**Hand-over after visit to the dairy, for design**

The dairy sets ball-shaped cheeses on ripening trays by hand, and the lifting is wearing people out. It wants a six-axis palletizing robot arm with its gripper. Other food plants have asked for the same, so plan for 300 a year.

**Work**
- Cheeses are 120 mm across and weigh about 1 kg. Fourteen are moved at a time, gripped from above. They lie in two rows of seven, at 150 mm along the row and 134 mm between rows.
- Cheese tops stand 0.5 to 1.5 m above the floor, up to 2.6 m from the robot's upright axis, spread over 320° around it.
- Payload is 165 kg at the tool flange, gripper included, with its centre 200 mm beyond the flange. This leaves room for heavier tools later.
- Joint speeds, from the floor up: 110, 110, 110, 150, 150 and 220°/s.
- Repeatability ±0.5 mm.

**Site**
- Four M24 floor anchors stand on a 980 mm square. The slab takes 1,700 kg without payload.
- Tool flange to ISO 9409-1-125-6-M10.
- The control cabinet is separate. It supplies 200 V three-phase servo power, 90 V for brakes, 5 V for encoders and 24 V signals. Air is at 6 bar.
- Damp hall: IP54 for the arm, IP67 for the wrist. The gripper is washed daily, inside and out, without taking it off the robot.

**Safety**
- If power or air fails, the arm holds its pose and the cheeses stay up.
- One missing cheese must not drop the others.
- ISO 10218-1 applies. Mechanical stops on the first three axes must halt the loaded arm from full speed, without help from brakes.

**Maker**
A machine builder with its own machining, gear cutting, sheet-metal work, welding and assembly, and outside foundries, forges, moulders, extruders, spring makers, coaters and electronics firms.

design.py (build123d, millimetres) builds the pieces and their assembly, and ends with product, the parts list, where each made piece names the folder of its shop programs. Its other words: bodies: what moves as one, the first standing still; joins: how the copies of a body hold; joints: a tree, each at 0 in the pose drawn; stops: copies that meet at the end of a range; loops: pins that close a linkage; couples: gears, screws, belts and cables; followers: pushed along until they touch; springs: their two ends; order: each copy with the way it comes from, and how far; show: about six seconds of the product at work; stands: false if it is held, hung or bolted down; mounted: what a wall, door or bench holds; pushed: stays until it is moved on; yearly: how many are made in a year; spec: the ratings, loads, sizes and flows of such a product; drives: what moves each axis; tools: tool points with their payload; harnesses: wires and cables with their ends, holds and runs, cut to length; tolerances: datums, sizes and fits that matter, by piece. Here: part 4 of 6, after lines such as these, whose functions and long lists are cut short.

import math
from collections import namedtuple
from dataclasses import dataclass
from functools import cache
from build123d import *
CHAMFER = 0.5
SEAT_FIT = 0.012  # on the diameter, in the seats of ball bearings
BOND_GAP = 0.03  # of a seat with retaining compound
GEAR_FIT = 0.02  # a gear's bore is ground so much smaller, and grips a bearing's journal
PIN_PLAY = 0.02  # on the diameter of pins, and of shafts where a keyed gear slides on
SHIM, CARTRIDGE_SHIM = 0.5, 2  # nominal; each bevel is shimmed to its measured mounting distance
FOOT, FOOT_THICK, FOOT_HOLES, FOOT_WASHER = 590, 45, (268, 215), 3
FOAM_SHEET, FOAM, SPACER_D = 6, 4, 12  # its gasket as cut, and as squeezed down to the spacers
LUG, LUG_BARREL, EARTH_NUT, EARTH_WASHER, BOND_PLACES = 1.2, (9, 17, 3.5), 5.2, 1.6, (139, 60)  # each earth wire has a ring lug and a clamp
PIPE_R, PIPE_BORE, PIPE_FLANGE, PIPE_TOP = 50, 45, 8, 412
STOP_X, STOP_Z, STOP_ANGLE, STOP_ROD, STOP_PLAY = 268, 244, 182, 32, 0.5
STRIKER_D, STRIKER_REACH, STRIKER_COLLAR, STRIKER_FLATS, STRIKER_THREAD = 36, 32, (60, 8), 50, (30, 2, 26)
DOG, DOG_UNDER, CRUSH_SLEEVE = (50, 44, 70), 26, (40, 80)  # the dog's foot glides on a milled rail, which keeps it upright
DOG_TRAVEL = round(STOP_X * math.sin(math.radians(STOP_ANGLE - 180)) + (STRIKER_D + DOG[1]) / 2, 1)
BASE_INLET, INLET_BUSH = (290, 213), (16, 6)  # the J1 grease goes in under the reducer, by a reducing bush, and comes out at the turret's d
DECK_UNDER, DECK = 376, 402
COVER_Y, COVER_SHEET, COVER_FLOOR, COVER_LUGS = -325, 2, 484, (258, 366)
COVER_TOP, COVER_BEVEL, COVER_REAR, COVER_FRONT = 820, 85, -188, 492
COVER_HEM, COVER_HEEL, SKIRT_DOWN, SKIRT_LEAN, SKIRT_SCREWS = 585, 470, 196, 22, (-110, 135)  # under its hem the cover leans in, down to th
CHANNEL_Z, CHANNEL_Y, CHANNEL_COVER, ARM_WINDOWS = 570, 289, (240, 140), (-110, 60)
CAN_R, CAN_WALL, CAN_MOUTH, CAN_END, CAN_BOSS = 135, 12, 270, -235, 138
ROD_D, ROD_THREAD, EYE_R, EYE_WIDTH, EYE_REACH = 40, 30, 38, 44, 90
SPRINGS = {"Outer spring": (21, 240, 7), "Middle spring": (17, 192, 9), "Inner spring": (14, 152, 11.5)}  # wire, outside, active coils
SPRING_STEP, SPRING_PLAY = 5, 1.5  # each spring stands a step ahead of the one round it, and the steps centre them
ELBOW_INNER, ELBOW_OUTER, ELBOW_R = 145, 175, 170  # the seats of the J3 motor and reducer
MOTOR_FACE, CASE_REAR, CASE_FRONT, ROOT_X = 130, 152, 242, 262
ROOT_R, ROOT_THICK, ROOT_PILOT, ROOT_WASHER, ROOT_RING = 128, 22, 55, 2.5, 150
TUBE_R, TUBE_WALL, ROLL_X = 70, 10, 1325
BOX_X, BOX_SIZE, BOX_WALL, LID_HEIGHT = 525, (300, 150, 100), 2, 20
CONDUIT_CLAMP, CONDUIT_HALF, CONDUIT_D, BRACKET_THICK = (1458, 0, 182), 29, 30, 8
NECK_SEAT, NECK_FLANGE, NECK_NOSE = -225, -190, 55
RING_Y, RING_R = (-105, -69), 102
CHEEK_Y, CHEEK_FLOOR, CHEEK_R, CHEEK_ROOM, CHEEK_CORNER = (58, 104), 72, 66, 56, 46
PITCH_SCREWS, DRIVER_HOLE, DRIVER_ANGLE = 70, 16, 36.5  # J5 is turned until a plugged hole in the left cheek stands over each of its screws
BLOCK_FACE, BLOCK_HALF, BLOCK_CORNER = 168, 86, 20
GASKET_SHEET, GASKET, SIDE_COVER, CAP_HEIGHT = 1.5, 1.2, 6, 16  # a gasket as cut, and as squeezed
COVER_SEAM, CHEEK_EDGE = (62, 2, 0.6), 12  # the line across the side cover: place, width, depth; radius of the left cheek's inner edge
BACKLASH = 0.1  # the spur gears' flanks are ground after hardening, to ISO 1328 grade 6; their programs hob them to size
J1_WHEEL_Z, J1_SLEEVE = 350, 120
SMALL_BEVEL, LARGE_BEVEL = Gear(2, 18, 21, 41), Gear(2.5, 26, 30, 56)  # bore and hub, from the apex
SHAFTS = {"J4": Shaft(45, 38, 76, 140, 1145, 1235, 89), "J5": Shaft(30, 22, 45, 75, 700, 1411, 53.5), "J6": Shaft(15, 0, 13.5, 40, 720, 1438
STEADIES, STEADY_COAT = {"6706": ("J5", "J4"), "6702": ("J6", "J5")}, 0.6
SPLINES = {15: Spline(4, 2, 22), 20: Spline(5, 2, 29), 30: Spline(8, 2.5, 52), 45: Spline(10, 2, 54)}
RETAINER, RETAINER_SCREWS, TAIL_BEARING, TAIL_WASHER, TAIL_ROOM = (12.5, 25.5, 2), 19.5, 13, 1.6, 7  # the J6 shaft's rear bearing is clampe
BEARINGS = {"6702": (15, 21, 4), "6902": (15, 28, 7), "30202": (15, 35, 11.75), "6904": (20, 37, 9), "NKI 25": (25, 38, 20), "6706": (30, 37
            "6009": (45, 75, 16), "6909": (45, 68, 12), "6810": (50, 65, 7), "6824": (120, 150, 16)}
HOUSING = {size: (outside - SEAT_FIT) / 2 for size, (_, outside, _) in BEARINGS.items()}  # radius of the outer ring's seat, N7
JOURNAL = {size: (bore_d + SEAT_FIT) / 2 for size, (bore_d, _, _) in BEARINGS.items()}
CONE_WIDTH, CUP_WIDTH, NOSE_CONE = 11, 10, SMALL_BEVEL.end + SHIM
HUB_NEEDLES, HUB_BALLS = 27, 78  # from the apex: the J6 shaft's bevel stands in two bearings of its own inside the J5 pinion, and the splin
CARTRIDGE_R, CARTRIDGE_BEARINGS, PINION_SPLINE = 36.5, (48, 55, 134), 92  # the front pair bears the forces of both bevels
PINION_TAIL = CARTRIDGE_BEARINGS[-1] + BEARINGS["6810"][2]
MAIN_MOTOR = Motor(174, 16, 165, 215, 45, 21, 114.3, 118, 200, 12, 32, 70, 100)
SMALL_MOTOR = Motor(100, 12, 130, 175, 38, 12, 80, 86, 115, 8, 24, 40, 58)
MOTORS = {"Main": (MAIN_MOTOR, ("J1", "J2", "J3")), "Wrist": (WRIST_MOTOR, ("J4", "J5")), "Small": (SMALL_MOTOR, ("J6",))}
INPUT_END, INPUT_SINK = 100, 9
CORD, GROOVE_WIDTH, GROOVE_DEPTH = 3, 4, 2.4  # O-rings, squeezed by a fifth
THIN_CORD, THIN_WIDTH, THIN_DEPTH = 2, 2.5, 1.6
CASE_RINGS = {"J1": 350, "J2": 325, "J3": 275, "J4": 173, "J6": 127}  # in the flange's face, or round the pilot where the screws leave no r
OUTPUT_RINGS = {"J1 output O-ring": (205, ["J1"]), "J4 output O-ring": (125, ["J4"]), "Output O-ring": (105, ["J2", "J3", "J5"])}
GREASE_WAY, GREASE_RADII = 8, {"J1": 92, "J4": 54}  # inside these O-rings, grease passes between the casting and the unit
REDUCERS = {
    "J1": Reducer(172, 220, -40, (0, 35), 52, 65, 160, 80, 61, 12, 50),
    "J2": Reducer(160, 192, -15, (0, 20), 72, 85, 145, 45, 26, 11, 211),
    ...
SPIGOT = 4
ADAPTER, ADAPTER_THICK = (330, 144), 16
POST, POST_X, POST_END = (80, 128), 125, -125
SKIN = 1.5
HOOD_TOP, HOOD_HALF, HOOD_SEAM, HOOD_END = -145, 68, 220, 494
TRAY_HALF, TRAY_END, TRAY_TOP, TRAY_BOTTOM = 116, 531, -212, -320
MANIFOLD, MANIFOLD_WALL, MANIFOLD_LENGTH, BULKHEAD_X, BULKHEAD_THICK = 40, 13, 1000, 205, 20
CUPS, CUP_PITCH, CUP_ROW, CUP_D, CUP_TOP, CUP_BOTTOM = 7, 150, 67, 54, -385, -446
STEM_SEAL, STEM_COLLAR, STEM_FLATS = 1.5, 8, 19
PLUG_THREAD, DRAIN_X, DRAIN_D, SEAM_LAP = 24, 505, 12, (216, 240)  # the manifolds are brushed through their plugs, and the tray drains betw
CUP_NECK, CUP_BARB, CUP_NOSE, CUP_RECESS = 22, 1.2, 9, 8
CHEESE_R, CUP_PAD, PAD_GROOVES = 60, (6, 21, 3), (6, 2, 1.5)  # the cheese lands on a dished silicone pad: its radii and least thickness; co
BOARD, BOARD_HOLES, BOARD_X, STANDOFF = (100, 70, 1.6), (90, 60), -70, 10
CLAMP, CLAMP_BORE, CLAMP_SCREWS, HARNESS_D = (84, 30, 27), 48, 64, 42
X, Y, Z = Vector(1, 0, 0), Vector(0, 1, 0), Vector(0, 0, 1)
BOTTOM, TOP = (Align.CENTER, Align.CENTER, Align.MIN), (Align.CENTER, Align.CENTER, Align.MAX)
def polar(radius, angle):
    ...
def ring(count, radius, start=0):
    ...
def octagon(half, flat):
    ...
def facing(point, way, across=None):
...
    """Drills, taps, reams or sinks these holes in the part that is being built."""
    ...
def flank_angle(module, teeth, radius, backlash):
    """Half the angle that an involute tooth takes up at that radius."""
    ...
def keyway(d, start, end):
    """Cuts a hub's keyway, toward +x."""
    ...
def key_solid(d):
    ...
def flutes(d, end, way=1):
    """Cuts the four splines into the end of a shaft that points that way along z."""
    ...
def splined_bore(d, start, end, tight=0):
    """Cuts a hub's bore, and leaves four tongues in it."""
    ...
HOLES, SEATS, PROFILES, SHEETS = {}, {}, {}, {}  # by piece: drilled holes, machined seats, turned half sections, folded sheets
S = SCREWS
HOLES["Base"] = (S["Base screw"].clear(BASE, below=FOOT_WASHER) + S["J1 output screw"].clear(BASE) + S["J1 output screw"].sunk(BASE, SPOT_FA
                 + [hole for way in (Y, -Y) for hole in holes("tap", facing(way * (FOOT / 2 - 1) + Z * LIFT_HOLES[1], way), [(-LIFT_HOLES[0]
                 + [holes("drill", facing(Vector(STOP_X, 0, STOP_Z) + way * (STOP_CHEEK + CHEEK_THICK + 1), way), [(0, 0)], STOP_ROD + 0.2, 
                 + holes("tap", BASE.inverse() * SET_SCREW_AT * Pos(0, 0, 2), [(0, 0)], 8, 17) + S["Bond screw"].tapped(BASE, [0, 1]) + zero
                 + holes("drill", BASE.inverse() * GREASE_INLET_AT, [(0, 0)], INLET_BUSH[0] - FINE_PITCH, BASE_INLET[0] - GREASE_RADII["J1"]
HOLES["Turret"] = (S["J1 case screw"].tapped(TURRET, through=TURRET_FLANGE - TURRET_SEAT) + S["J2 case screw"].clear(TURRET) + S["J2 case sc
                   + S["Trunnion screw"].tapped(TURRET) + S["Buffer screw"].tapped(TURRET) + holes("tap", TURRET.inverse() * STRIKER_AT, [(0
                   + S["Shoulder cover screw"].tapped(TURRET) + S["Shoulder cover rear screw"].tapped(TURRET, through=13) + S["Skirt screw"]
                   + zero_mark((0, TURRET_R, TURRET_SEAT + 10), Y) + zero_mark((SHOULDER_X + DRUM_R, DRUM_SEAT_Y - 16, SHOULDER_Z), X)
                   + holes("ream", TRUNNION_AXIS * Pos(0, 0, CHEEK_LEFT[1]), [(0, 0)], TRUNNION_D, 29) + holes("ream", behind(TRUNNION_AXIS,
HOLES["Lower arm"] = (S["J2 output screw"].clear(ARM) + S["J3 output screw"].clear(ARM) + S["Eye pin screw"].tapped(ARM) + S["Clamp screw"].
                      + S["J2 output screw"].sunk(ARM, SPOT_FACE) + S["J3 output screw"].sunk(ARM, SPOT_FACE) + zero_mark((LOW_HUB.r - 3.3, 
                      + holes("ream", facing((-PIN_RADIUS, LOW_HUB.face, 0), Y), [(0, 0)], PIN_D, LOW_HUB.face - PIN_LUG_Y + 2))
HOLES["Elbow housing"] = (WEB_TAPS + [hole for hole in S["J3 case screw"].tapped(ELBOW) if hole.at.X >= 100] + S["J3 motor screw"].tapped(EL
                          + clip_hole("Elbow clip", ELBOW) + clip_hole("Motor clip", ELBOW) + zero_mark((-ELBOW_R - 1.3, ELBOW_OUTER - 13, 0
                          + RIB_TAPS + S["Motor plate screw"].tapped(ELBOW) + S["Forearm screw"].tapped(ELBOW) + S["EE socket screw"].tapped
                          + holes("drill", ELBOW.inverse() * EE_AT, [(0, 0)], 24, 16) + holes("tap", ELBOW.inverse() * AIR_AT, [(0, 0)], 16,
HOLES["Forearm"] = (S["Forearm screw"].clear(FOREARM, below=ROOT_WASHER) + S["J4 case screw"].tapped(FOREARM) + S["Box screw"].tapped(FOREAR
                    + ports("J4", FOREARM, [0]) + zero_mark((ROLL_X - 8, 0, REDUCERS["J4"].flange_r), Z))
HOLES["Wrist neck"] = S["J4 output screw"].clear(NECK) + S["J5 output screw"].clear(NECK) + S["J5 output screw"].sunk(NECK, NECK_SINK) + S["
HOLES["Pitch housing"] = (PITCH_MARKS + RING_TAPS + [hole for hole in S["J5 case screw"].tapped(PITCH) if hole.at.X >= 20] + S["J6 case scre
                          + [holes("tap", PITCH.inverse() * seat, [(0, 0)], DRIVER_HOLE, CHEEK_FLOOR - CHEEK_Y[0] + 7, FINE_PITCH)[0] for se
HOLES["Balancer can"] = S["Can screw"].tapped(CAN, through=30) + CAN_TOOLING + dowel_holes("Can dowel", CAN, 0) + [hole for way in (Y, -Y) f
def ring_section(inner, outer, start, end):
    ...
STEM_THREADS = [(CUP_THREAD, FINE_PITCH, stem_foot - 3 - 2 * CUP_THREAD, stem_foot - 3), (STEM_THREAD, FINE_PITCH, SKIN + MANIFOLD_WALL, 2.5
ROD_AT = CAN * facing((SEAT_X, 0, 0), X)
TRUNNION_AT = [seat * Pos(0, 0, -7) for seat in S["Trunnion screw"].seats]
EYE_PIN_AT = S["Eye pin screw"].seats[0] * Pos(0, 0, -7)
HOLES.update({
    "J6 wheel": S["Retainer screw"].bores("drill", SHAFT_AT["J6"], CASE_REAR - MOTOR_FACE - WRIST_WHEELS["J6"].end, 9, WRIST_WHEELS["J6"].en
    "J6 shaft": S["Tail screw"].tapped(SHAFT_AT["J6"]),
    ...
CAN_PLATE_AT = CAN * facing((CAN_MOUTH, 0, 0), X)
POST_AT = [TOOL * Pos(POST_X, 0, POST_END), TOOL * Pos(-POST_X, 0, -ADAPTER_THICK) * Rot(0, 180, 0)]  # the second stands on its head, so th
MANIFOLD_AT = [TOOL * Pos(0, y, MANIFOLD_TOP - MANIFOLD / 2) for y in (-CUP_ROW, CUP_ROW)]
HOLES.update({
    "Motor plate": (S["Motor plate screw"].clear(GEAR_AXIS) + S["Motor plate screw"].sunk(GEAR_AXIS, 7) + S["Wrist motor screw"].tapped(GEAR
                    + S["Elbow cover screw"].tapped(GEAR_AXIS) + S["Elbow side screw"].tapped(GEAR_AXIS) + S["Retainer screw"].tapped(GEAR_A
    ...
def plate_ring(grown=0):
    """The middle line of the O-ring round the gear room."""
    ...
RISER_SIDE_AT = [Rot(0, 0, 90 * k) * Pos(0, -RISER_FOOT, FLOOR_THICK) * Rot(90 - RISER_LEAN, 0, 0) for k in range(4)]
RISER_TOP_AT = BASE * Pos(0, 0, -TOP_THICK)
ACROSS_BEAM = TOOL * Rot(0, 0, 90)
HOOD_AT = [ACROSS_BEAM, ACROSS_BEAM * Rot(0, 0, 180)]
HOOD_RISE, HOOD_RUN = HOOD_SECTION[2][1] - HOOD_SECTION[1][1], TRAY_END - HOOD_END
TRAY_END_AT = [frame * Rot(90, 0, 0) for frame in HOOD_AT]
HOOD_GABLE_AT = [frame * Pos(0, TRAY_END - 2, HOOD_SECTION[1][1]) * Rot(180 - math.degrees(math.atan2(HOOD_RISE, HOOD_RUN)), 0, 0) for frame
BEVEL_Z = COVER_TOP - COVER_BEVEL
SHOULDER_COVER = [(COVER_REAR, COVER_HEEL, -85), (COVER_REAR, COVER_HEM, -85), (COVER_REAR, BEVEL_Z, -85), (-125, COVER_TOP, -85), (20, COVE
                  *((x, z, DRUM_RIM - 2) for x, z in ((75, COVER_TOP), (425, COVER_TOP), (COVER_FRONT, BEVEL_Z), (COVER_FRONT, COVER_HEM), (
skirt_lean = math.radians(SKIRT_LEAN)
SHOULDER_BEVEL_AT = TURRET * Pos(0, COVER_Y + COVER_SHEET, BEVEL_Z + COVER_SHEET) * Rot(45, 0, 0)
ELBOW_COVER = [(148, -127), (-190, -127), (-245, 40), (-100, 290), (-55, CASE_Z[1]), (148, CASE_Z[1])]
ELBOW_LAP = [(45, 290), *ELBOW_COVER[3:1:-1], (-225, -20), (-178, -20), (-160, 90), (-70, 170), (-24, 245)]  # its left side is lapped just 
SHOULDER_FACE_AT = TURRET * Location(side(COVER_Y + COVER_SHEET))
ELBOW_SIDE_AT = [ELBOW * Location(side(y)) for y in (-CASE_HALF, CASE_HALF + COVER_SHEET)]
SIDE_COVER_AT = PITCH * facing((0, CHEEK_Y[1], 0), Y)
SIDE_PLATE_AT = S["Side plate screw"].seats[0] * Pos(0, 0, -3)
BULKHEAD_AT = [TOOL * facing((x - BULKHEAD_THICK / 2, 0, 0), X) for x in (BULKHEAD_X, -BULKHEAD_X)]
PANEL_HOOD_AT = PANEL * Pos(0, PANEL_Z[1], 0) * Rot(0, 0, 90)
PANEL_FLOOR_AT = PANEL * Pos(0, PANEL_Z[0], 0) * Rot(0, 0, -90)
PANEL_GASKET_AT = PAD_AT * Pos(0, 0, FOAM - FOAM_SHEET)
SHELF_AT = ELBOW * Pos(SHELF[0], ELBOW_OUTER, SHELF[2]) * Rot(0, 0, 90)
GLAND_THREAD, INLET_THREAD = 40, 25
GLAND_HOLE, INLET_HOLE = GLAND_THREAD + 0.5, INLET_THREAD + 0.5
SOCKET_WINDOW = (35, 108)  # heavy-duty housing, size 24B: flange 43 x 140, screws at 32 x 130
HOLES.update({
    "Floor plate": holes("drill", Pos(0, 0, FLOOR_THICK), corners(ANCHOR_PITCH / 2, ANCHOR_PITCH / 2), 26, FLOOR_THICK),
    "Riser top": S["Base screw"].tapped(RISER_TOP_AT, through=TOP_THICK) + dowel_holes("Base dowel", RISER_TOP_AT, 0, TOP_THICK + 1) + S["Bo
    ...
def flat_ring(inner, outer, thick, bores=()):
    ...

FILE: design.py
def make_channel_cover():
    with BuildPart() as cover:
        with BuildSketch():
            with Locations((COVER_MIDDLE, 0)):
                RectangleRounded(*CHANNEL_COVER, 10)
        extrude(amount=COVER_SHEET)
        drill(HOLES["Channel cover"])
    return cover.part


def make_shoulder_face():
    with BuildPart() as plate:
        with BuildSketch():
            add(outline([(x, z) for x, z, _ in SHOULDER_COVER[1:3] + SHOULDER_COVER[7:9]]))
            offset(amount=COVER_SHEET)
        extrude(amount=COVER_SHEET)
    return plate.part


def make_shoulder_bevel():
    with BuildPart() as plate:
        extrude(outline([(x, (z - BEVEL_Z) * math.sqrt(2)) for x, z, _ in SHOULDER_COVER[2:4] + SHOULDER_COVER[6:8]], 1), amount=COVER_SHEET)
    return plate.part


def make_shoulder_skirt():
    rear, front = COVER_REAR - COVER_SHEET, COVER_FRONT + COVER_SHEET
    floor, heel = ((z - COVER_HEM + COVER_SHEET) / math.cos(skirt_lean) for z in (COVER_FLOOR - COVER_SHEET, COVER_HEEL))
    (corner, _, _), (mouth, _, _) = SHOULDER_COVER[-2:]
    with BuildPart() as plate:
        extrude(outline([(rear, 0), (front, 0), (corner + 1, floor), (mouth, floor), (mouth - 45, -SKIRT_DOWN), (rear + 42, -SKIRT_DOWN), (rear, heel)], 1), amount=COVER_SHEET)
        drill(HOLES["Shoulder skirt"])
    return plate.part


def make_elbow_right_side():
    with BuildPart() as plate:
        with BuildSketch():
            add(outline(ELBOW_COVER))
            offset(amount=COVER_SHEET)
        extrude(amount=COVER_SHEET)
        drill(HOLES["Elbow right side"])
    return plate.part


def make_elbow_left_side():
    with BuildPart() as plate:
        with BuildSketch():
            add(outline(ELBOW_COVER))
            offset(amount=COVER_SHEET)
            Circle(ELBOW_R - 6, mode=Mode.SUBTRACT)
            add(outline([(-170, -140), (200, -140), (200, 240), (-20, 240), (-20, 0), (-170, 0)]), mode=Mode.SUBTRACT)
        extrude(amount=COVER_SHEET)
    return plate.part


def make_elbow_lap_plate():
    with BuildPart() as plate:
        extrude(outline(ELBOW_LAP, 3), amount=COVER_SHEET)
    return plate.part


def wrist_cover_blank():
    with BuildPart() as blank:
        with BuildSketch():
            with Locations((CROSS_X / 2, 0)):
                RectangleRounded(CROSS_X + 2 * CHEEK_R - 1, 2 * CHEEK_R - 1, CHEEK_CORNER)
        extrude(amount=SIDE_COVER)
    return blank.part


def make_wrist_cover():
    with BuildPart() as cover:
        add(wrist_cover_blank())
        with Locations((COVER_SEAM[0], 0, SIDE_COVER)):
            Box(COVER_SEAM[1], 2 * CHEEK_R, COVER_SEAM[2], align=TOP, mode=Mode.SUBTRACT)
        drill(HOLES["Wrist cover"])
    return cover.part


def make_wrist_gasket():
    with BuildPart() as gasket:
        with BuildSketch():
            with Locations((CROSS_X / 2, 0)):
                RectangleRounded(CROSS_X + 2 * CHEEK_R - 1, 2 * CHEEK_R - 1, CHEEK_CORNER)
                SlotCenterToCenter(CROSS_X, 2 * CHEEK_ROOM, mode=Mode.SUBTRACT)
        extrude(amount=GASKET_SHEET)
        drill(HOLES["Wrist gasket"])
    return gasket.part


def make_cap_gasket():
    with BuildPart() as gasket:
        with BuildSketch():
            Circle(87)
            Circle(76, mode=Mode.SUBTRACT)
        extrude(amount=GASKET_SHEET)
        drill(HOLES["Cap gasket"])
    return gasket.part


def make_gland_side_plate():
    with BuildPart() as plate:
        Box(2 * POST_X - POST[0] + 30, -POST_END - ADAPTER_THICK - 2, 3, align=BOTTOM)
        drill(HOLES["Gland side plate"])
    return plate.part


def make_bulkhead():
    top, wide = HOOD_TOP - SKIN, CUP_ROW + MANIFOLD / 2 - 5
    with BuildPart() as plate:
        with BuildSketch():
            add(outline([(-wide, MANIFOLD_TOP), (wide, MANIFOLD_TOP), (wide, top - 45), (HOOD_HALF - 6, top), (6 - HOOD_HALF, top), (-wide, top - 45)]))
            with Locations((0, MANIFOLD_TOP + 52)):
                SlotOverall(120, 60, mode=Mode.SUBTRACT)
        extrude(amount=BULKHEAD_THICK)
        drill(HOLES["Bulkhead"])
    return plate.part


def make_hood_gable():
    slope = math.hypot(HOOD_RISE, HOOD_RUN)
    with BuildPart() as plate:
        extrude(outline([(-TRAY_HALF, 0), (TRAY_HALF, 0), (HOOD_HALF, slope), (-HOOD_HALF, slope)], 2 * SKIN), amount=SKIN)
    return plate.part

def make_valve_board():
    with BuildPart() as board:
        Box(*BOARD, align=BOTTOM)
        drill(HOLES["Valve board"])
    return board.part


# ================================================================ bought parts, to their catalogue sizes
HEADS = {"ISO4762": {3: (5.5, 3), 4: (7, 4), 5: (8.5, 5), 6: (10, 6), 8: (13, 8), 10: (16, 10), 12: (18, 12), 16: (24, 16), 20: (30, 20)},
         "ISO7380": {4: (7.6, 2.2), 5: (9.5, 2.75), 6: (10.5, 3.3), 8: (14, 4.4)}, "ISO4017": {16: (24, 10)}, "TAPPING": {4.2: (8, 3.1)}}


@cache
def screw(standard, d, length):
    across, high = HEADS[standard][d]
    if standard == "ISO4017":
        return fitting([(0, -length), (d / 2 - 0.6, -length), (d / 2, 0.6 - length), (d / 2, 0), (0.45 * across, 0), (0.45 * across, high), (0, high)], across, 0, high)
    crown = [(across / 2, 0.9 * high), (across / 2 - 0.1 * high, high)] if standard == "ISO4762" else [(across / 2, 0.2 * high), (0.38 * across, 0.65 * high), (0.22 * across, high)]
    with BuildPart() as part:
        add(revolved([(0, -length), (d / 2 - 0.4, -length), (d / 2, 0.4 - length), (d / 2, 0), (across / 2, 0), *crown, (0, high)]))
        with BuildSketch(Plane.XY.offset(high)):
            RegularPolygon((0.42 if standard == "ISO4762" else 0.3) * d, 6, major_radius=False)
        extrude(amount=-0.55 * high, mode=Mode.SUBTRACT)
    return part.part


def screws(name):
    kind = SCREWS[name]
    return [place * screw(kind.standard, kind.d, kind.length) for place in kind.places()]


def dowels(name):
    _, seats, d, length = DOWELS[name]
    pin = revolved(ring_section(0, d / 2, 0, length))
    return [seat * Pos(0, 0, -length / 2) * pin for seat in seats]


def make_key(d):
    with BuildPart() as key:
        add(key_solid(d))
    return key.part


def bearing_ring(bore_d, outside, width, outer):
    a, b = bore_d / 2, outside / 2
    land, shield = a + 0.32 * (b - a), a + 0.68 * (b - a)
    raceway = [(land - 0.15 * (b - a) * deep + 0.05 * outer, z * width) for deep, z in ((0, 0.7), (1, 0.6), (1, 0.4), (0, 0.3))]
    with BuildPart() as part:
        add(revolved([(land + 0.05, 0.3), (shield, 0.3), (shield, 0), (b, 0), (b, width), (shield, width), (shield, width - 0.3), (land + 0.05, width - 0.3), *raceway] if outer
                     else [(land, 0), (a, 0), (a, width), (land, width), *raceway]))
    return part.part


def make_inner_ring(size): return bearing_ring(*BEARINGS[size], False)
def make_outer_ring(size): return bearing_ring(*BEARINGS[size], True)


def make_steady_coat(size):
    """Vulcanised round the outer ring, with a lead-in at both ends."""
    _, outside, width = BEARINGS[size]
    ring_r, coat_r = outside / 2, outside / 2 + STEADY_COAT
    with BuildPart() as coat:
        add(revolved([(ring_r, 0), (ring_r + 0.2, 0), (coat_r, 1), (coat_r, width - 1), (ring_r + 0.2, width), (ring_r, width)]))
    return coat.part


def taper_ring(outer):
    """From the cone's back face."""
    bore_d, outside, width = BEARINGS["30202"]
    rib, race = bore_d / 2 + 4, [(bore_d / 2 + 3, 2), (bore_d / 2 + 1.5, CONE_WIDTH - 1)]
    with BuildPart() as part:
        add(revolved([(outside / 2, width - CUP_WIDTH), (outside / 2, width), (14, width), (12.5, CONE_WIDTH - 1.05), *((r + 0.05, z + k) for (r, z), k in zip(race[::-1], (-0.05, 0.05))), (15.5, 2.05), (15.5, width - CUP_WIDTH)] if outer
                     else [(bore_d / 2, 0), (rib, 0), (rib, 2), *race, (10, CONE_WIDTH - 1), (10, CONE_WIDTH), (bore_d / 2, CONE_WIDTH)]))
    return part.part


def needle_ring(outer):
    bore_d, outside, width = BEARINGS["NKI 25"]
    race = bore_d / 2 + 2
    with BuildPart() as part:
        add(revolved([(race + 1, 0), (outside / 2, 0), (outside / 2, width), (race + 1, width), (race + 1, width - 2), (race + 0.03, width - 2), (race + 0.03, 2), (race + 1, 2)] if outer else ring_section(bore_d / 2, race, 0, width)))
    return part.part


def make_lip_seal(shaft, outside, width):
    a, b = shaft / 2, outside / 2
    with BuildPart() as seal:
        add(revolved([(b, 0), (b, width), (a + 1.5, width), (a + 0.02, 0.35 * width), (a + 1, 0.15 * width), (a + 2.2, 0.3 * width), (a + 2.6, width - 1.5), (b - 1.2, width - 1.5), (b - 1.2, 0)]))
    return seal.part


def make_o_ring(bore_d, cord=CORD):
    with BuildPart() as seal:
        Torus((bore_d + cord) / 2, cord / 2)
    return seal.part


def make_plate_o_ring():
    path = plate_ring().wire()
    with BuildPart() as seal:
        with BuildSketch(Plane(path @ 0, z_dir=path % 0)):
            Circle(THIN_CORD / 2)
        sweep(path=path)
    return seal.part


def face_groove(bore_d, start):
    """Cuts the groove of an O-ring that seals a face."""
    add(tube((bore_d + CORD - GROOVE_WIDTH) / 2, (bore_d + CORD + GROOVE_WIDTH) / 2, start, start + GROOVE_DEPTH), mode=Mode.SUBTRACT)


def case_ring_z(axis):
    return GROOVE_DEPTH / 2 if CASE_RINGS[axis] > 2 * REDUCERS[axis].r else -5


def motor_section(motor):
    return outline(octagon(motor.square / 2, motor.square * 0.205))


def motor_sockets(motor):
    """Mouths of the power and the pulse coder socket, on the red end plate; the main motors have their larger power socket on the brake's side."""
    power, coder = (facing((hand * 0.18 * motor.square, -0.33 * motor.square, -motor.brake - 20), -Z) for hand in (1, -1))
    return facing((0, -motor.square / 2 - 16, -(motor.stator + motor.brake) / 2), -Y) if motor is MAIN_MOTOR else power, coder


def make_motor(motor):
    journal = motor.shaft / 2 + 4.04
    with BuildPart() as housing:
        extrude(outline(octagon(motor.square / 2, motor.square / 2 - 9)), amount=-motor.flange)
        extrude(motor_section(motor), amount=-motor.stator)
        add(revolved(ring_section(0, motor.pilot / 2 - 0.01, -2, SPIGOT)))
        add(revolved([(0, 10), (journal, 10), (journal, -22), (motor.rotor / 2 + 0.6, -22), (motor.rotor / 2 + 0.6, 12 - motor.stator), (journal, 12 - motor.stator), (journal, -motor.stator), (0, -motor.stator)]), mode=Mode.SUBTRACT)
        face_groove(motor.ring, -GROOVE_DEPTH)
        drill(holes("drill", Location(), ring(4, motor.circle / 2, 45), CLEARANCE[motor.screw], motor.flange))
    return housing.part


def make_rotor(motor):
    journal, shoulder = motor.shaft / 2 + 4, 12 if motor is MAIN_MOTOR else 8
    with BuildPart() as rotor:
        add(revolved([(0, motor.reach), (motor.shaft / 2 - CHAMFER, motor.reach), ((motor.shaft - PIN_PLAY) / 2, motor.reach - CHAMFER), ((motor.shaft - PIN_PLAY) / 2, shoulder), (journal, shoulder), (journal, -22.2), (motor.rotor / 2, -22.2),
                      (motor.rotor / 2, 12.2 - motor.stator), (journal, 12.2 - motor.stator), (journal, -motor.stator - 12), (motor.rotor / 2, -motor.stator - 12), (motor.rotor / 2, -motor.stator - 18),
                      (6, -motor.stator - 18), (6, -motor.brake - 14), (0, -motor.brake - 14)]))
        add(Pos(0, 0, (shoulder + motor.reach) / 2) * key_solid(motor.shaft))
        drill(HOLES["Main rotor" if motor is MAIN_MOTOR else "Wrist rotor"])
    return rotor.part


def make_brake(motor):
    with BuildPart() as brake:
        extrude(Pos(0, 0, -motor.stator) * motor_section(motor), amount=motor.stator - motor.brake)
        add(revolved([(0, -motor.stator), (motor.shaft / 2 + 6, -motor.stator), (motor.shaft / 2 + 6, -motor.stator - 11.7), (motor.rotor / 2 + 2, -motor.stator - 11.7), (motor.rotor / 2 + 2, -motor.stator - 18.3),
                      (8, -motor.stator - 18.3), (8, -motor.brake), (0, -motor.brake)]), mode=Mode.SUBTRACT)
        if motor is MAIN_MOTOR:
            add(tube(0, 20, -17, 0, motor_sockets(motor)[0]))
    return brake.part


def make_coder(motor):
    with BuildPart() as coder:
        extrude(Pos(0, 0, -motor.brake) * motor_section(motor), amount=-8)
        extrude(Pos(0, motor.lift, -motor.brake - 8) * outline(octagon(0.29 * motor.square, 0.16 * motor.square)), amount=8 - motor.cap, taper=6)
        for mouth, radius in list(zip(motor_sockets(motor), (8.5, 7)))[motor is MAIN_MOTOR:]:
            add(tube(0, radius, -12, 0, mouth))
        add(tube(0, 7, -motor.brake - 16, -motor.brake), mode=Mode.SUBTRACT)
    return coder.part


def main_bearing(axis):
    """Bore, outside and width of a reducer's two angular bearings, and where they stand."""
    unit = REDUCERS[axis]
    outside, section = unit.r - unit.wall, round(unit.r / 11)
    return (2 * (outside - section), 2 * outside, section), (unit.rear + 3, unit.front - 8 - section)


for axis in REDUCERS:
    HOLES[f"{axis} carrier"] = S[f"{axis} output screw"].tapped(OUTPUT_AT[axis])
    HOLES[f"{axis} case"] = S[f"{axis} case screw"].tapped(REDUCER_AT[axis], through=17) if axis == "J2" else S[f"{axis} case screw"].clear(REDUCER_AT[axis])
for axis, depth in CASE_SINK.items():
    HOLES[f"{axis} case"] += S[f"{axis} case screw"].sunk(REDUCER_AT[axis], depth)
HOLES["J5 case"] += S["Wrist cap screw"].tapped(REDUCER_AT["J5"])
HOLES["Main rotor"] = S["Input screw"].tapped(ROTOR_AT["J2"], [0])
HOLES["Wrist rotor"] = HOLES["Small rotor"] = S["J4 pinion screw"].tapped(ROTOR_AT["J4"])
HOLES["J6 carrier"] += dowel_holes("Carrier dowel", OUTPUT_AT["J6"], 0)
HOLES["J4 carrier"] += dowel_holes("Neck dowel", OUTPUT_AT["J4"], 0)
for axis, way in (("J1", way_of(OUTPUT_AT["J1"].inverse() * BASE, -Y)), ("J4", -X)):
    unit, middle = REDUCERS[axis], (REDUCERS[axis].rear + REDUCERS[axis].front) / 2
    HOLES[f"{axis} carrier"] += (holes("drill", Pos(way * GREASE_RADII[axis] + Z * unit.face), [(0, 0)], GREASE_WAY, unit.face - middle + 2)
                                 + holes("drill", facing(way * unit.r + Z * middle, way, Z), [(0, 0)], GREASE_WAY - 1, unit.r - GREASE_RADII[axis]))
INPUT_COLLARS = {"J4": (50, 58), "J5": (0, 8), "J6": (0, 8)}  # where these units bear their input shafts


def make_case(axis):
    unit, ((bore_d, outside, width), (rear, front)) = REDUCERS[axis], main_bearing(axis)
    pins = bore_d / 2 + 0.7 * width
    with BuildPart() as case:
        add(revolved(ring_section(outside / 2, unit.r - 0.01, unit.rear, unit.front)))
        add(tube(outside / 2, unit.flange_r, *unit.flange))
        add(tube(pins, outside / 2, rear + width, front))
        if axis == "J5":  # seat of the cap, and the end wall that carries the input shaft's tail
            add(tube(outside / 2, 87, unit.rear, unit.flange[0]))
            add(revolved([(unit.bore - 0.95, unit.rear - 4), (outside / 2 - 2, unit.rear - 4), (outside / 2 - 2, unit.rear), (outside / 2 + 1, unit.rear), (outside / 2 + 1, unit.rear + 0.7), (unit.bore - 0.95, unit.rear + 0.7)]))
            drill(holes("drill", behind(Location(), unit.rear - 4), ring(2, 45), 8, 5))  # the grease leaves here
        if axis in CASE_RINGS and case_ring_z(axis) > 0:
            face_groove(CASE_RINGS[axis], 0)
        elif axis in CASE_RINGS:
            add(tube(unit.r - GROOVE_DEPTH, unit.r + 1, -GROOVE_WIDTH / 2, GROOVE_WIDTH / 2, Pos(0, 0, case_ring_z(axis))), mode=Mode.SUBTRACT)
        drill(HOLES[f"{axis} case"])
    return case.part


def make_carrier(axis):
    unit, ((bore_d, outside, width), (rear, front)) = REDUCERS[axis], main_bearing(axis)
    journal, shoulder = bore_d / 2, bore_d / 2 + 2
    with BuildPart() as carrier:
        add(revolved([(unit.bore, rear - 2), (shoulder, rear - 2), (shoulder, rear), (journal, rear), (journal, unit.front + 1), (unit.collar, unit.front + 1), (unit.collar, unit.face), (unit.spigot - 0.01, unit.face),
                      (unit.spigot - 0.01, unit.face + SPIGOT - CHAMFER), (unit.spigot - CHAMFER, unit.face + SPIGOT), (unit.bore, unit.face + SPIGOT)]))
        add(tube(journal - 1, shoulder, front + width, front + width + 1.5))
        if axis in INPUT_COLLARS:
            add(tube(0, unit.bore + 3.05, INPUT_COLLARS[axis][0] - 0.1, INPUT_COLLARS[axis][1] + 0.1), mode=Mode.SUBTRACT)
        if axis == "J6":  # closed toward the tool
            add(tube(0, unit.bore + 1, unit.face - 3, unit.face + SPIGOT))
        for bore_d, axes in OUTPUT_RINGS.values():
            if axis in axes:
                face_groove(bore_d, unit.face - GROOVE_DEPTH)
        drill(HOLES[f"{axis} carrier"])
    return carrier.part


def make_main_ring(axis, outer): return bearing_ring(*main_bearing(axis)[0], outer)
def make_reducer_seal(axis): return make_lip_seal(*main_bearing(axis)[0][:2], 6)


def keyed_bore(d, start, end, tight=GEAR_FIT):
    add(tube(0, (d - tight) / 2, start, end), mode=Mode.SUBTRACT)
    keyway(d, start, end)


def make_j1_input():
    with BuildPart() as gear:
        add(revolved(broken([(PIPE_R + 2, -105), (J1_SLEEVE / 2, -105), (J1_SLEEVE / 2, -6), (68, -6), (68, 0), (JOURNAL["6824"], 0), (JOURNAL["6824"], DECK_UNDER + 15 - J1_WHEEL_Z), (PIPE_R + 2, DECK_UNDER + 15 - J1_WHEEL_Z)])))
        add(Pos(0, 0, 12) * key_solid(J1_SLEEVE))
    return gear.part


def make_main_input():
    with BuildPart() as gear:
        add(revolved(ring_section(0, REDUCERS["J2"].bore - 1, 12, INPUT_END)))
        keyed_bore(MAIN_MOTOR.shaft, 12, MAIN_MOTOR.reach + 1, 0)
        drill(S["Input screw"].clear(ROTOR_AT["J2"], [0]) + S["Input screw"].sunk(ROTOR_AT["J2"], INPUT_SINK, [0]))
    return gear.part


def make_j4_input():
    with BuildPart() as gear:
        add(revolved(ring_section(18, REDUCERS["J4"].bore - 1, -8, 70)))
        add(tube(18, REDUCERS["J4"].bore + 3, *INPUT_COLLARS["J4"]))
        splined_bore(SHAFTS["J4"].d, -8, SHAFTS["J4"].front + MOTOR_FACE - ROLL_X + 2)
    return gear.part


def wrist_input(axis, bevel, d, fit, collar, end):
    unit = REDUCERS[axis]
    with BuildPart() as shaft:
        add(revolved(broken([(0, bevel.start), ((d + fit) / 2, bevel.start), ((d + fit) / 2, bevel.end + SHIM), (unit.bore - 1, bevel.end + SHIM), (unit.bore - 1, end), (0, end)])))
        add(tube(0, unit.bore + 3, collar, collar + 8))
        flutes(d, bevel.start, -1)
    return shaft.part


def make_j5_input(): return wrist_input("J5", LARGE_BEVEL, 20, SEAT_FIT, -RING_Y[0] - 8, 131)
def make_j6_input(): return wrist_input("J6", SMALL_BEVEL, 15, -BOND_GAP, BLOCK_FACE - CROSS_X, 81)  # no anvil reaches it, so its bevel slides on the splines, with retaining compound


def mitre_gear(gear, hub):
    """Straight teeth on a 45 degree cone whose apex is the origin; hub: its half section behind them."""
    m, r = gear.module, gear.module * gear.teeth / 2
    back, inner = r * math.sqrt(2), 0.74
    up = lambda h: (r + h / math.sqrt(2), r - h / math.sqrt(2))
    flank = [polar(back + h * m, flank_angle(m, gear.teeth * math.sqrt(2), back + h * m, BACKLASH)) for h in (-1.5, -0.6, 0, 0.5, 0.95)]
    points = [Vector(up(u - back)[0], v, up(u - back)[1]) for u, v in flank + [(u, -v) for u, v in flank[::-1]]]
    tooth = Solid.make_loft([Wire.make_polygon([p * k for p in points]) for k in (inner + 0.01, 0.99)], ruled=True)
    root, heel = up(-1.25 * m), up(-3 * m)
    with BuildPart() as part:
        add(revolved([(0, root[1] * inner), (root[0] * inner, root[1] * inner), root, heel, (hub[0][0], heel[1]), *hub, (0, hub[-1][1])]))
        add([Rot(0, 0, 360 * k / gear.teeth) * tooth for k in range(gear.teeth)])
    return part.part


def make_small_bevel():
    with BuildPart() as gear:
        add(mitre_gear(SMALL_BEVEL, [(14, SMALL_BEVEL.end - 7), (12.5, SMALL_BEVEL.end - 7), (12.5, SMALL_BEVEL.end)]))
        add(tube(0, 7.6, SMALL_BEVEL.end - 1, SMALL_BEVEL.end), mode=Mode.SUBTRACT)
        splined_bore(15, 0, SMALL_BEVEL.end, GEAR_FIT / 2)
    return gear.part


def make_long_bevel():
    """Its hub is closed in front, and keeps the wrist's grease out of the tubes."""
    needles, tail = HUB_NEEDLES + BEARINGS["NKI 25"][2], HUB_BALLS + BEARINGS["6904"][2]
    with BuildPart() as gear:
        add(mitre_gear(SMALL_BEVEL, [(14, HUB_NEEDLES), (JOURNAL["NKI 25"], HUB_NEEDLES), (JOURNAL["NKI 25"], needles), (11.5, needles + 2), (11.5, HUB_BALLS), (JOURNAL["6904"], HUB_BALLS), (JOURNAL["6904"], tail - CHAMFER), (JOURNAL["6904"] - CHAMFER, tail)]))
        splined_bore(15, tail - SPLINES[15].length - 1, tail)
    return gear.part


def make_bevel_wheel():
    with BuildPart() as gear:
        add(mitre_gear(LARGE_BEVEL, [(20, LARGE_BEVEL.end)]))
        splined_bore(20, 0, LARGE_BEVEL.end, GEAR_FIT / 2)
    return gear.part


def make_bevel_pinion():
    needles, balls = HUB_NEEDLES + BEARINGS["NKI 25"][2], HUB_BALLS + BEARINGS["6904"][2]
    with BuildPart() as gear:
        add(mitre_gear(LARGE_BEVEL, [(27, CARTRIDGE_BEARINGS[0]), (JOURNAL["6810"], CARTRIDGE_BEARINGS[0]), (JOURNAL["6810"], PINION_TAIL)]))
        add(revolved([(0, 20), (HOUSING["NKI 25"], 20), (HOUSING["NKI 25"], needles), (18.6, needles), (18.6, HUB_BALLS - 1), (HOUSING["6904"], HUB_BALLS), (HOUSING["6904"], balls), (16, balls), (16, PINION_SPLINE), (0, PINION_SPLINE)]), mode=Mode.SUBTRACT)
        splined_bore(30, PINION_SPLINE, PINION_TAIL)
    return gear.part


def nut(across, d, high):
    with BuildPart() as part:
        with BuildSketch():
            RegularPolygon(across / 2, 6, major_radius=False)
            Circle(d / 2, mode=Mode.SUBTRACT)
        extrude(amount=high)
    return part.part


def fitting(profile, across=0, start=0, end=0):
    """A round fitting, with a hexagon from start to end."""
    with BuildPart() as part:
        add(revolved(profile))
        if across:
            add(Pos(0, 0, start) * nut(across, min(0.8 * across, 2 * max(r for r, _ in profile) - 0.5), end - start))
    return part.part


def make_rod_nut(): return nut(46, ROD_THREAD, 24)
def make_grease_nipple(): return fitting([(0, -5.5), (5, -5.5), (5, 5), (2.6, 7), (2.3, 9), (3.2, 11), (2, 13), (0, 13)], 11, 0, 4.5)
def make_reducing_bush(): return fitting([(3, -10), (INLET_BUSH[0] / 2, -10), (INLET_BUSH[0] / 2, 0), (9, 0), (9, INLET_BUSH[1]), (5, INLET_BUSH[1]), (5, -3), (3, -3)], 19, 0, INLET_BUSH[1])
def make_grease_plug(): return fitting([(0, -6), (5, -6), (5, 0), (7, 0), (7, 3), (2.8, 3), (2.8, -2), (0, -2)])
def make_can_plug(): return fitting([(0, 3), (38, 3), (38, 0), (30.5, 0), (30.5, -11), (27, -11), (27, 0), (0, 0)])
def make_flow_valve(): return fitting([(2, -10), (5, -10), (5, 0), (7, 0), (7, 3), (2, 3)])
def screw_plug(d, length, across, high, key): return fitting([(0, -length), (d / 2, -length), (d / 2, 0), (across / 2, 0), (across / 2, high), (key / 2, high), (key / 2, -4), (0, -4)])
def make_manifold_plug(): return screw_plug(PLUG_THREAD, 14, 29, 4, 12)
def make_cheek_plug(): return screw_plug(DRIVER_HOLE, 12, 21, 3, 8)
def make_box_plug(): return fitting([(0, -BOX_WALL - 2), (10, -BOX_WALL - 2), (10, -BOX_WALL), (8, -BOX_WALL), (8, 0), (11, 0), (9, 3), (0, 3)])
def make_can_end_screw(): return fitting([(0, -12), (5.4, -12), (6, -11.4), (6, 0), (3.2, 0), (3.2, -4.7), (0, -4.7)])
def make_rod_pin(): return fitting(ring_section(0, 4, 0, 40))
def make_forearm_washer(): return flat_ring(6.5, 12, ROOT_WASHER)
def make_tail_washer(): return flat_ring(3.2, 9, TAIL_WASHER)
def make_wheel_shim(): return flat_ring(10.05, 14, SHIM)
def make_small_shim(): return flat_ring(7.55, 10.5, SHIM)
def make_stem_seal(): return flat_ring(6.35, STEM_FLATS / 2, STEM_SEAL)
def make_base_washer(): return fitting([(10.5, 0), (18.5, 0), (18.5, FOOT_WASHER), (10.5, FOOT_WASHER)])
def make_air_inlet(): return fitting([(4, 26), (7.5, 26), (7.5, 6), (10, 6), (10, 0), (8, 0), (8, -12), (7, -12), (7, -22), (4, -22)], 22, 0, 6)
def make_air_outlet(): return fitting([(4, 24), (8, 24), (8, 6), (10, 6), (10, 0), (8, 0), (8, -16), (7, -16), (7, -30), (4, -30)], 22, 0, 6)
def make_earth_nut(): return nut(10, 6, EARTH_NUT)
def make_earth_washer(): return flat_ring(3.2, 6, EARTH_WASHER)
def make_panel_spacer(): return flat_ring(3.2, SPACER_D / 2, FOAM)
def make_stop_set_screw(): return fitting([(0, -12), (3.4, -12), (4, -11.4), (4, 0), (2.1, 0), (2.1, -4.7), (0, -4.7)])
def make_inlet_nut(): return nut(22, 16, 5)
def make_large_gland_nut(): return nut(46, GLAND_THREAD, 5)
def make_small_gland_nut(): return nut(30, INLET_THREAD, 4)
def make_vacuum_switch(): return fitting([(0, -8), (6, -8), (6, 0), (11, 0), (11, 36), (4, 36), (4, 44), (0, 44)], 24, 0, 7)


def make_earth_lug():
    with BuildPart() as lug:
        with BuildSketch():
            Circle(5.5)
            Rectangle(LUG_BARREL[0] + 1, 6, align=(Align.MIN, Align.CENTER))
            Circle(3.25, mode=Mode.SUBTRACT)
        extrude(amount=LUG)
        add(tube(2.25, LUG_BARREL[2], *LUG_BARREL[:2], facing((0, 0, LUG_BARREL[2] + 0.1), X)))
    return lug.part


def make_suction_lip():
    """A plain sleeve, flush with its holder. Its thin rim spreads over a cheese for 5 before that lies in the pad, which covers the holder's nose."""
    outside = [(CUP_D / 2, 0), (CUP_D / 2, -14), (CUP_D / 2 + 1.5, -23.5), (CUP_D / 2 + 0.8, -24)]
    (inner, outer, thick), (count, width, depth) = CUP_PAD, PAD_GROOVES
    centre = Pos(0, 0, -CUP_NOSE - thick - CHEESE_R)
    with BuildPart() as lip:
        add(revolved([(CUP_NECK - 0.3, 0), *outside, (CUP_D / 2 - 1.6, -14), (CUP_NECK + CUP_BARB + 1, -CUP_NOSE - 2), (outer + 1, -CUP_NOSE - 2), (outer, -CUP_NOSE - 7), (inner, -CUP_NOSE - 7), (inner, -CUP_NOSE),
                      (CUP_NECK + CUP_BARB, -CUP_NOSE), (CUP_NECK + CUP_BARB, -5), (CUP_NECK - 0.3, -5)]))
        add(centre * Sphere(CHEESE_R, mode=Mode.PRIVATE) & tube(0, outer + 1, -2 * CUP_NOSE, 0), mode=Mode.SUBTRACT)
        with BuildSketch(Plane.XY.offset(-CUP_NOSE - thick + depth)):
            with PolarLocations((inner + outer) / 2, count):
                Rectangle(outer - inner + 2.4, width)
        extrude(amount=-6, mode=Mode.SUBTRACT)
    return lip.part


def make_clamp_liner():
    """Half a rubber sleeve with flared mouths, whose lips hold it in the clamp."""
    bore_r, seat, half = HARNESS_D / 2, CLAMP_BORE / 2, CLAMP[1] / 2
    mouth = [(seat, half), (seat + 2.5, half), (seat + 2.5, half + 4), (bore_r + 3.5, half + 4), (bore_r + 1, half), (bore_r, half - 6)]
    with BuildPart() as liner:
        add(revolved(mouth + [(r, -z) for r, z in mouth[::-1]], facing((0, 0, CLAMP[2]), Y)))
        split(bisect_by=Plane.XY.offset(CLAMP[2]), keep=Keep.BOTTOM)
    return liner.part


def gland(bore_d, d, reach):
    return fitting([(bore_d / 2, reach), (d / 2 + 1, reach), (d / 2 + 2.5, 8), (d / 2 + 2.5, 0), (d / 2, 0), (d / 2, -10), (bore_d / 2, -10)], d + 6, 0, 7)


def make_conduit_gland(): return gland(CONDUIT_D, GLAND_THREAD, 38)
def make_inlet_gland(): return gland(15.5, INLET_THREAD, 22)


def make_ejector():
    with BuildPart() as ejector:
        Box(40, 24, 44, align=BOTTOM)
        Cylinder(6, 8, align=TOP)
        add(tube(0, 7, 20, 34, facing((0, 0, 22), X)))  # supply
        add(tube(0, 5, 20, 34, facing((0, 0, 37), X)))  # release
        add(tube(0, 10, 20, 70, facing((0, 0, 22), -X)))  # silencer
        add(tube(0, 3, -8, 22), mode=Mode.SUBTRACT)
        add(tube(0, 2, -72, 36, facing((0, 0, 22), X)), mode=Mode.SUBTRACT)
    return ejector.part


BOX_GLAND_AT, INLET_GLAND_AT = BOX * facing((BOX_SIZE[0] / 2, 0, 55), X), BOX * facing((5, -BOX_SIZE[1] / 2, 65), -Y)
VALVE_AT = BOX * Pos(35, 0, BOX_WALL + 5)
VALVE_PORTS = [((0, 31, 15), Z), *(((20, y, z), X) for z in (34.5, 21.5) for y in (-14, 14))]  # supply, the two ejectors, and their release
BOX_PLUG_AT = [BOX * facing((x, BOX_SIZE[1] / 2, 85), Y) for x in (-105, 45)]
HOLES.update({
    "Base socket": S["Socket screw"].tapped(SOCKET_AT[0], [0]),
    "Battery box": S["Battery box screw"].tapped(BATTERY_AT),
    "EE socket": S["EE socket screw"].clear(EE_AT),
    "Valve box": (S["Box screw"].clear(BOX) + S["Lid screw"].tapped(BOX) + S["Board screw"].tapped(BOX) + S["Valve screw"].tapped(BOX)
                  + holes("drill", BOX.inverse() * BOX_GLAND_AT, [(0, 0)], GLAND_HOLE, 3) + holes("drill", BOX.inverse() * INLET_GLAND_AT, [(0, 0)], INLET_HOLE, 3)
                  + [hole for seat in BOX_PLUG_AT for hole in holes("drill", BOX.inverse() * seat, [(0, 0)], 16, 3)]),
    "Valve box lid": S["Lid screw"].clear(BOX),
    "Valve block": S["Valve screw"].clear(VALVE_AT),
})


def make_base_socket():
    with BuildPart() as socket:
        with Locations((0, 0, -2)):
            Box(43, 140, 10, align=TOP)
        with Locations((0, 0, -22)):
            Box(SOCKET_WINDOW[0] - 1, SOCKET_WINDOW[1] - 1, 48, align=BOTTOM)
        with Locations((0, 0, 26)):
            Box(27, 100, 16, align=TOP, mode=Mode.SUBTRACT)
        drill(HOLES["Base socket"])
    return socket.part


def make_battery_box():
    with BuildPart() as box:
        with BuildSketch():
            RectangleRounded(150, 76, 8)
        extrude(amount=42)
        chamfer(box.edges().group_by(Axis.Z)[-1], 3)
        drill(HOLES["Battery box"])
    return box.part


def make_ee_socket():
    with BuildPart() as socket:
        with BuildSketch():
            RectangleRounded(74, 74, 7)
        extrude(amount=6)
        with BuildSketch():
            RectangleRounded(46, 46, 6)
        extrude(amount=26, taper=4)
        add(tube(0, 7, 26, 36))
        add(tube(0, 7, -24, 0))
        drill(HOLES["EE socket"])
    return socket.part

def box_shell(start, end, floor):
    with BuildPart() as shell:
        with BuildSketch(Plane.XY.offset(start)):
            RectangleRounded(*BOX_SIZE[:2], 6)
        extrude(amount=end - start)
        with BuildSketch(Plane.XY.offset(start + floor * BOX_WALL)):
            RectangleRounded(BOX_SIZE[0] - 2 * BOX_WALL, BOX_SIZE[1] - 2 * BOX_WALL, 4)
            with Locations(*[(x + math.copysign(2, x), y + math.copysign(2, y)) for x, y in S["Lid screw"].spots]):
                Rectangle(18, 18, mode=Mode.SUBTRACT)
        extrude(amount=end - start - BOX_WALL, mode=Mode.SUBTRACT)
    return shell.part


def make_valve_box():
    with BuildPart() as box:
        add(box_shell(0, BOX_SIZE[2], 1))
        for name, high in (("Board screw", STANDOFF), ("Valve screw", 5)):
            with Locations(*[(*tuple((BOX.inverse() * place).position)[:2], BOX_WALL) for place in S[name].places()]):
                Cylinder(S[name].d + 0.5, high, align=BOTTOM)
        drill(HOLES["Valve box"])
    return box.part


def make_valve_box_lid():
    with BuildPart() as lid:
        add(box_shell(BOX_SIZE[2], BOX_SIZE[2] + LID_HEIGHT, 0))
        drill(HOLES["Valve box lid"])
    return lid.part


def make_valve_block():
    with BuildPart() as valves:
        Box(40, 98, 15, align=BOTTOM)
        with Locations((0, -14, 15), (0, 14, 15)):
            Box(40, 20, 26, align=BOTTOM)
        for at, way in VALVE_PORTS:  # push-in fittings
            add(tube(0, 6, 0, 12, facing(at, way)))
        drill(HOLES["Valve block"])
    return valves.part


def make_clip(name):
    _, _, d, high = CLIPS[name]
    with BuildPart() as clip:
        add(fitting([(0, -12), (4, -12), (4, high - d / 2 - 2), (0, high - d / 2 - 2)], 13, 0, 6.5))
        add(tube(d / 2, d / 2 + 4, -10, 10, facing((0, 0, high), Y)))
    return clip.part


def make_conduit_clamp():
    with BuildPart() as half:
        with BuildSketch():
            RectangleRounded(71, 30, 4)
        extrude(amount=CONDUIT_HALF)
        with Locations((0, 0, CONDUIT_HALF)):
            Cylinder(CONDUIT_D / 2, 44, rotation=(90, 0, 0), mode=Mode.SUBTRACT)
        drill(holes("drill", Pos(0, 0, CONDUIT_HALF), S["Conduit clamp screw"].spots, CLEARANCE[6], CONDUIT_HALF))
    return half.part


# ================================================================ where each copy stands, and on which body
AT, PIECES, JOINS = {}, {}, []
YELLOW, BLACK, GREY = "#f2cf1d paint", "#161616 paint", "#5c626a paint"


def made(name, material, finish, body, *places):
    """body: one for all copies, or one for each."""
    PIECES[name] = {"folder": name.lower().replace(" ", "_"), "material": material, "finish": finish}
    stand(name, body, places)


def bought(name, unit, material, finish, grams, body, *places):
    PIECES[name] = {"bought": unit, **{key: value for key, value in (("material", material), ("finish", finish), ("grams", grams)) if value}}
    stand(name, body, places)


def stand(name, body, places):
    AT[name] = list(zip([body] * len(places) if isinstance(body, str) else body, places))
    for hole in HOLES.get(name, []):
        if hole.kind == "tap":
            thread(name, False, hole.d, hole.pitch, hole.at, hole.at + hole.way * hole.depth)


def thread(name, male, d, pitch, start, end):
    PIECES[name].setdefault("threads", []).append({"male": male, "d": d, "pitch": pitch, "from": numbers(start), "to": numbers(end)})


def numbers(vector):
    return [round(v, 6) for v in vector]


def each(name):
    return [f"{name}-{k + 1}" for k in range(len(AT[name]))]


def copies(name, piece):
    return [place * piece for _, place in AT[name]]


def join(kind, *pairs):
    JOINS.extend([a, b, kind] for a, b in pairs)


IRON, STEEL, GEAR_STEEL, ALLOY, LIGHT, STAINLESS, BRONZE = "ductile iron", "mild steel S235", "case-hardening steel 16MnCr5", "alloy steel 42CrMo4", "aluminium 6061-T6", "stainless steel 304", "phosphor bronze"
GALVANISED = "#8f9aa6 zinc steel"
made("Floor plate", STEEL, GALVANISED, "base", Location())
made("Riser side", STEEL, GALVANISED, "base", *RISER_SIDE_AT)
made("Riser top", STEEL, GALVANISED, "base", RISER_TOP_AT)
made("Base", "cast iron", GREY, "base", BASE)
made("Cable pipe", "steel C45", "blackened steel", "base", BASE)
made("Pipe liner", "acetal (POM)", "black plastic", "base", BASE)
made("Stop dog", ALLOY, "blackened steel", "dog", DOG_AT)
made("Stop rod", ALLOY, "blackened steel", "base", STOP_AXIS)
made("Crush sleeve", STEEL, "zinc steel", "base", *(BASE * facing(Vector(STOP_X, 0, STOP_Z) + way * (DOG_TRAVEL + DOG[1] / 2), way) for way in (-Y, Y)))
made("Buffer", STEEL, "blackened steel", "turret", *STOP_AT)
made("Crush block", "aluminium 3003-H14", "aluminium", "arm", *CRUSH_AT)
made("Stop striker", ALLOY, "blackened steel", "turret", STRIKER_AT)
made("Harness finger", STEEL, YELLOW, "turret", FINGER_AT)
made("Switch tab", STEEL, YELLOW, "turret", TAB_AT)
made("Connector panel", "steel DC01", GREY, "base", PANEL)
made("Panel hood", "steel DC01", GREY, "base", PANEL_HOOD_AT)
made("Panel floor", "steel DC01", GREY, "base", PANEL_FLOOR_AT)
made("Panel gasket", "foam", "black rubber", "base", PANEL_GASKET_AT)  # closed-cell EPDM
made("Turret", IRON, YELLOW, "turret", TURRET)
made("J1 pinion", GEAR_STEEL, "steel", "J1 rotor", ROTOR_AT["J1"])
made("J1 wheel", GEAR_STEEL, "steel", "J1 input", TURRET * Pos(0, 0, J1_WHEEL_Z))
made("Shoulder cover", "steel DC01", YELLOW, "turret", TURRET)
made("Shoulder face", "steel DC01", YELLOW, "turret", SHOULDER_FACE_AT)
made("Shoulder bevel", "steel DC01", YELLOW, "turret", SHOULDER_BEVEL_AT)
made("Shoulder skirt", "steel DC01", YELLOW, "turret", SKIRT_AT)
made("Trunnion pin", ALLOY, "blackened steel", "turret", *TRUNNION_AT)
made("Lower arm", IRON, YELLOW, "arm", ARM)
made("Channel cover", "steel DC01", YELLOW, "arm", CHANNEL_AT)
made("Eye pin", ALLOY, "blackened steel", "arm", EYE_PIN_AT)
made("Balancer can", IRON, YELLOW, "can", CAN)
made("Can plate", "structural steel S355", YELLOW, "can", CAN_PLATE_AT)
made("Guide bush", BRONZE, "bronze", "can", GUIDE_AT)
made("Trunnion bush", BRONZE, "bronze", "can", *(CAN * facing(way * CAN_BOSS, way) for way in (-Y, Y)))
made("Balancer rod", ALLOY, "chrome", "rod", ROD_AT)
made("Spring seat", "steel C45", "blackened steel", "rod", ROD_AT)
made("Rod eye", ALLOY, YELLOW, "rod", EYE * Rot(-90, 0, 0))
made("Eye bush", BRONZE, "bronze", "rod", EYE * Rot(-90, 0, 0))
SPRING_AT = {name: ROD_AT * Pos(0, 0, (k - 2) * SPRING_STEP) for k, name in enumerate(SPRINGS)}
for name, place in SPRING_AT.items():
    made(name, "spring steel", BLACK, "can", place)
HALVES_AT = [*CLAMP_AT, *(behind(seat, 2 * CLAMP[2]) for seat in CLAMP_AT)]
made("Clamp half", LIGHT, YELLOW, CLAMP_BODIES * 2, *HALVES_AT)
made("Elbow housing", IRON, YELLOW, "elbow", ELBOW)
made("Harness shelf", STEEL, YELLOW, "elbow", SHELF_AT)
made("Motor plate", LIGHT, YELLOW, "elbow", GEAR_AXIS)
made("Bearing retainer", "steel DC01", "steel", "elbow", RETAINER_AT)
made("Pinion washer", "steel C45", "steel", [f"{axis} rotor" for axis in PINION_END], *PINION_END.values())
made("Elbow cover", "steel DC01", YELLOW, "elbow", ELBOW)
made("Elbow right side", "steel DC01", YELLOW, "elbow", ELBOW_SIDE_AT[0])
made("Elbow left side", "steel DC01", YELLOW, "elbow", ELBOW_SIDE_AT[1])
made("Elbow lap plate", "steel DC01", YELLOW, "elbow", ELBOW_SIDE_AT[1] * Pos(0, 0, -COVER_SHEET))
made("Forearm", "aluminium A356", YELLOW, "elbow", FOREARM)
made("Conduit bracket", STAINLESS, "stainless steel", "elbow", FOREARM)
made("Valve board", "FR4", "green", "elbow", BOX * Pos(BOARD_X, 0, BOX_WALL + STANDOFF))
for axis in SHAFTS:
    made(f"{axis} pinion", GEAR_STEEL, "steel", f"{axis} rotor", ROTOR_AT[axis])
    made(f"{axis} wheel", GEAR_STEEL, "steel", f"{axis} shaft", SHAFT_AT[axis])
    made(f"{axis} shaft", ALLOY, "steel", f"{axis} shaft", SHAFT_AT[axis])
    join("press", (f"{axis} wheel-1", f"{axis} shaft-1"))
WRIST_APEX = NECK * facing((0, 0, 0), -X)
made("Wrist neck", IRON, YELLOW, "neck", NECK)
made("Pinion cartridge", "steel C45", "steel", "neck", WRIST_APEX)
made("Cartridge shim", "steel C45", "steel", "neck", WRIST_APEX * Pos(0, 0, -NECK_SEAT - 10 - CARTRIDGE_SHIM))
made("Neck plate", LIGHT, "#26282b paint", "neck", NECK_PLATE_AT)
made("Bearing spacer", "steel C45", "steel", "J5 shaft", WRIST_APEX)
made("Pitch housing", IRON, YELLOW, "pitch", PITCH)
made("Cross sleeve", "steel C45", "steel", "pitch", *SLEEVE_AT)
CROSS_BODIES = ["first cross shaft", "second cross shaft"]
made("Cross shaft", ALLOY, "steel", CROSS_BODIES, *CROSS_AT)
made("Cross gear", GEAR_STEEL, "steel", CROSS_BODIES, *CROSS_AT)
made("Wrist gasket", "rubber NBR", "black rubber", "pitch", SIDE_COVER_AT)
made("Wrist cover", LIGHT, YELLOW, "pitch", SIDE_COVER_AT * Pos(0, 0, GASKET))
made("Cap gasket", "rubber NBR", "black rubber", "pitch", CAP_AT * Pos(0, 0, -GASKET))
made("Wrist cap", LIGHT, YELLOW, "pitch", CAP_AT)
made("Tool flange", "steel C45", "blackened steel", "tool", TOOL)
made("Adapter plate", LIGHT, "aluminium", "tool", TOOL)
made("Post", "aluminium 6063-T6", "aluminium", "tool", *POST_AT)
made("Gland side plate", LIGHT, "aluminium", "tool", SIDE_PLATE_AT)
made("Beam plate", LIGHT, "aluminium", "tool", TOOL)
made("Bulkhead", LIGHT, "aluminium", "tool", *BULKHEAD_AT)
made("Manifold", "aluminium 6063-T6", "aluminium", "tool", *MANIFOLD_AT)
made("Beam tray", STAINLESS, "stainless steel", "tool", ACROSS_BEAM)
made("Tray end", STAINLESS, "stainless steel", "tool", *TRAY_END_AT)
made("Middle hood", STAINLESS, "stainless steel", "tool", ACROSS_BEAM)
made("Seam lap", STAINLESS, "stainless steel", "tool", *HOOD_AT)
made("Drain spout", STAINLESS, "stainless steel", "tool", *(TOOL * facing((x, 0, TRAY_BOTTOM), -Z) for x in (-DRAIN_X, DRAIN_X)))
made("End hood", STAINLESS, "stainless steel", "tool", *HOOD_AT)
made("Hood gable", STAINLESS, "stainless steel", "tool", *HOOD_GABLE_AT)
made("Cup stem", "stainless steel 303", "stainless steel", "tool", *(TOOL * Pos(*xy, TRAY_BOTTOM) for xy in CUP_XY))
made("Cup holder", "acetal (POM)", "white plastic", "tool", *(TOOL * Pos(*xy, CUP_TOP) for xy in CUP_XY))
ROD_THREADS = [(-52, -20), (ROD_LENGTH + 40, ROD_LENGTH + 4)]
for start, end in ROD_THREADS:
    thread("Balancer rod", True, ROD_THREAD, 2, (0, 0, start), (0, 0, end))
for d, pitch, start, end in STEM_THREADS:
    thread("Cup stem", True, d, pitch, (0, 0, start), (0, 0, end))
STRIKER_THREADS = [(*STRIKER_THREAD[:2], -STRIKER_THREAD[2], -4)]
thread("Stop striker", True, *STRIKER_THREAD[:2], (0, 0, -STRIKER_THREAD[2]), (0, 0, -4))

for size, grams, unit in (
        ("Main", (15500, 7000, 5500, 900), "AC servo motor 200 V 5.5 kW, 30 N m at 35 A, 4000 rpm, with brake 35 N m and absolute encoder"),
        ("Wrist", (6200, 2800, 2200, 500), "AC servo motor 200 V 2.7 kW, 12 N m at 14 A, 4000 rpm, with brake 12 N m and absolute encoder"),
        ("Small", (3700, 1800, 1300, 350), "AC servo motor 200 V 1.8 kW, 7 N m at 8.2 A, 4000 rpm, with brake 8 N m and absolute encoder")):
    axes = MOTORS[size][1]
    places, homes = [MOTOR_AT[axis] for axis in axes], ["turret" if axis < "J3" else "elbow" for axis in axes]
    bought(f"{size} motor", unit, "steel", BLACK, grams[0], homes, *places)
    bought(f"{size} rotor", unit, "steel", "steel", grams[1], [f"{axis} rotor" for axis in axes], *(ROTOR_AT[axis] for axis in axes))
    bought(f"{size} brake", unit, "steel", BLACK, grams[2], homes, *places)
    bought(f"{size} encoder", unit, "PBT-GF30", "#c8201a plastic", grams[3], homes, *places)
*large_rings, small_ring = (place * Pos(0, 0, -GROOVE_DEPTH / 2) for place in MOTOR_AT.values())
bought("Motor O-ring", f"ORING {MAIN_MOTOR.ring}x{CORD}", "rubber NBR", None, None, ["turret"] * 2 + ["elbow"] * 3, *large_rings)
bought("Small motor O-ring", f"ORING {SMALL_MOTOR.ring}x{CORD}", "rubber NBR", None, None, "elbow", small_ring)

REDUCER_BODIES = {"J1": ("turret", "base", "J1 input"), "J2": ("turret", "arm", "J2 rotor"), "J3": ("elbow", "arm", "J3 rotor"), "J4": ("elbow", "neck", "J4 shaft"), "J5": ("pitch", "neck", "J5 input"), "J6": ("pitch", "tool", "J6 input")}
